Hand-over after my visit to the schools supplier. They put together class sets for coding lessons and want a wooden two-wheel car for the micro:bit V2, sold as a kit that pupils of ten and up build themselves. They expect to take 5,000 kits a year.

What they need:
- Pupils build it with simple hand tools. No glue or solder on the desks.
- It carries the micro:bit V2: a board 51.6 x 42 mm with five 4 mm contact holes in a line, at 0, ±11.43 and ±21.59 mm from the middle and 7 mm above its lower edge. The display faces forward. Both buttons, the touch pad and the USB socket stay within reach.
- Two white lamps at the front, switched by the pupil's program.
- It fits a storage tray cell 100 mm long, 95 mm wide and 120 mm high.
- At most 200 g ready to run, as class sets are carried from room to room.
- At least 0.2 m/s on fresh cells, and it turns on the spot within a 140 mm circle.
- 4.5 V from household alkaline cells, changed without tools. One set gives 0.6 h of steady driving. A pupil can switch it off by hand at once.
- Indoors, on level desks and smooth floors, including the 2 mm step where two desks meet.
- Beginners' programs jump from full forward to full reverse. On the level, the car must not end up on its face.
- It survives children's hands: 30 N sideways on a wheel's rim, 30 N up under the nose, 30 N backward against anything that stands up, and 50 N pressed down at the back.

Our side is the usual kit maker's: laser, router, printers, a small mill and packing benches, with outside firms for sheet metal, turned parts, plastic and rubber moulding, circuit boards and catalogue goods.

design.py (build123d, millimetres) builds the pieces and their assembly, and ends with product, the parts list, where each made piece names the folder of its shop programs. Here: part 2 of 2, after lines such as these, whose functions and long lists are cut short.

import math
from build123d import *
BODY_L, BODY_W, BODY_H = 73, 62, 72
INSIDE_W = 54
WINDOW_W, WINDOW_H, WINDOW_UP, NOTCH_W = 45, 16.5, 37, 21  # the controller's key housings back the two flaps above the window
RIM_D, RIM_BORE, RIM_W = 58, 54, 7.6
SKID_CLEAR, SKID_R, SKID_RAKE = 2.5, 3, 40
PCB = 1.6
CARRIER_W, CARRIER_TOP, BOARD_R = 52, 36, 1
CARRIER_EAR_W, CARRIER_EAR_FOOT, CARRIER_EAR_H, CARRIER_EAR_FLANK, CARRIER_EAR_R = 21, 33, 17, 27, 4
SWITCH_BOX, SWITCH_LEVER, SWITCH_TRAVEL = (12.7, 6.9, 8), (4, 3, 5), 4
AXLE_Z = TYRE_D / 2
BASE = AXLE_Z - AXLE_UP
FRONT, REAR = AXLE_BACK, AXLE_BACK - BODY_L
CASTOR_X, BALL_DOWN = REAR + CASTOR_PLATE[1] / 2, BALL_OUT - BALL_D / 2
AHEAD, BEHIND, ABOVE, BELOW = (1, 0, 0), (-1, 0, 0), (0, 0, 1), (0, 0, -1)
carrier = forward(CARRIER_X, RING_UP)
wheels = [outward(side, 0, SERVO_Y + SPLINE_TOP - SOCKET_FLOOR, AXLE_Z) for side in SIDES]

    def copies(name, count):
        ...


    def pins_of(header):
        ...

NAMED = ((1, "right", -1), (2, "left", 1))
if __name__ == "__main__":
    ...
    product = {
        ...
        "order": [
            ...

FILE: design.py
            {"group": "lamps", "steps": [
                {"put": ["Lamp board-1"]},
                {"put": copies("Headlamp", 2), "from": AHEAD, "travel": 10},
                {"put": ["Header bar-4", *pins_of(4)], "from": BEHIND, "travel": 10}]},
            {"group": "castor", "steps": [
                {"put": ["Castor plate-1"]},
                {"put": ["Castor cup-1", "Castor ball-1"], "from": BELOW, "travel": 15},
                {"put": copies("Castor screw", 2), "from": BELOW, "travel": 30},
                {"put": copies("Castor spacer", 2), "from": ABOVE, "travel": 25}]},
            {"group": "floor", "steps": [
                {"put": ["Floor-1"]},
                {"put": ["@castor"], "from": BELOW, "travel": 15},
                {"put": copies("Castor nut", 2), "from": ABOVE, "travel": 10},
                {"put": ["Servo brace-1"], "from": ABOVE, "travel": 10}]},
            *[{"group": f"{name} tyred wheel", "steps": [{"put": [f"Wheel-{n}"]}, {"put": [f"Tyre-{n}"], "from": [0, side, 0], "travel": 12}]} for n, name, side in NAMED],
            {"put": ["@right side"]},
            {"put": ["@floor"], "from": [0, 1, 0], "travel": 25},
            {"put": ["@lamps"], "from": [0, 1, 0], "travel": 60},
            {"put": ["Plug-4"], "from": BEHIND, "travel": 65},
            {"put": ["@electronics"], "from": [0, 1, 0], "travel": 60},
            {"put": ["@left side"], "from": [0, 1, 0], "travel": 25},
            {"put": ["Rear panel-1"], "from": BEHIND, "travel": 10},
            {"put": ["Nose skid-1"], "from": AHEAD, "travel": 20},
            {"put": ["Front panel-1"], "from": AHEAD, "travel": 10},
            *[{"put": [f"@{name} tyred wheel"], "from": [0, side, 0], "travel": 10} for n, name, side in NAMED],
            *[{"put": [f"Hub screw-{n}"], "from": [0, side, 0], "travel": 10} for n, name, side in NAMED],
            {"put": copies("Plug", 3), "path": [[-10, 0, 0], [0, 0, 25]]},
            {"put": copies("Cell", 3), "path": [[-32, 0, 0], [0, 0, 65]]},
        ],
        "show": [
            {"light": True, "seconds": 0.5},
            {"move": {"roll": 250}, "seconds": 2},
            {"move": {"roll": -100}, "seconds": 2.5},
            {"move": {"roll": 0}, "seconds": 1},
            {"move": {"power switch": SWITCH_TRAVEL}, "light": False, "seconds": 0.5},
        ],
        "spec": {
            "grams": 176, "volts": 4.5, "watts": 1.7,
            "run_hours": 0.6,  # of steady driving: at 0.4 A an LR03 cell gives about 0.25 Ah down to 1.1 V, where the car has slowed by a quarter
            "loads": [  # a child's hand
                {"on": "Wheel-1", "newtons": 30, "way": [0, 1, 0], "at": [0, wheels[0].position.Y, AXLE_Z + RIM_D / 2]},
                {"on": "Wheel-2", "newtons": 30, "way": [0, -1, 0], "at": [0, wheels[1].position.Y, AXLE_Z - RIM_D / 2]},
                {"on": "Nose skid-1", "newtons": 30, "way": ABOVE, "at": [FRONT - SKID_R, 0, SKID_CLEAR]},
                {"on": "Castor ball-1", "newtons": 50, "way": ABOVE, "at": [CASTOR_X, 0, 0]},
                {"on": "Carrier board-1", "newtons": 30, "way": BEHIND, "at": (carrier * Pos((CARRIER_W - CARRIER_EAR_W) / 2, CARRIER_EAR_FOOT + CARRIER_EAR_H / 2, PCB)).position},
                {"on": "Front panel-1", "newtons": 30, "way": BEHIND, "at": [FRONT, (NOTCH_W + INSIDE_W) / 4, BASE + (WINDOW_UP + WINDOW_H + BODY_H) / 2]},
            ],
        },
    }
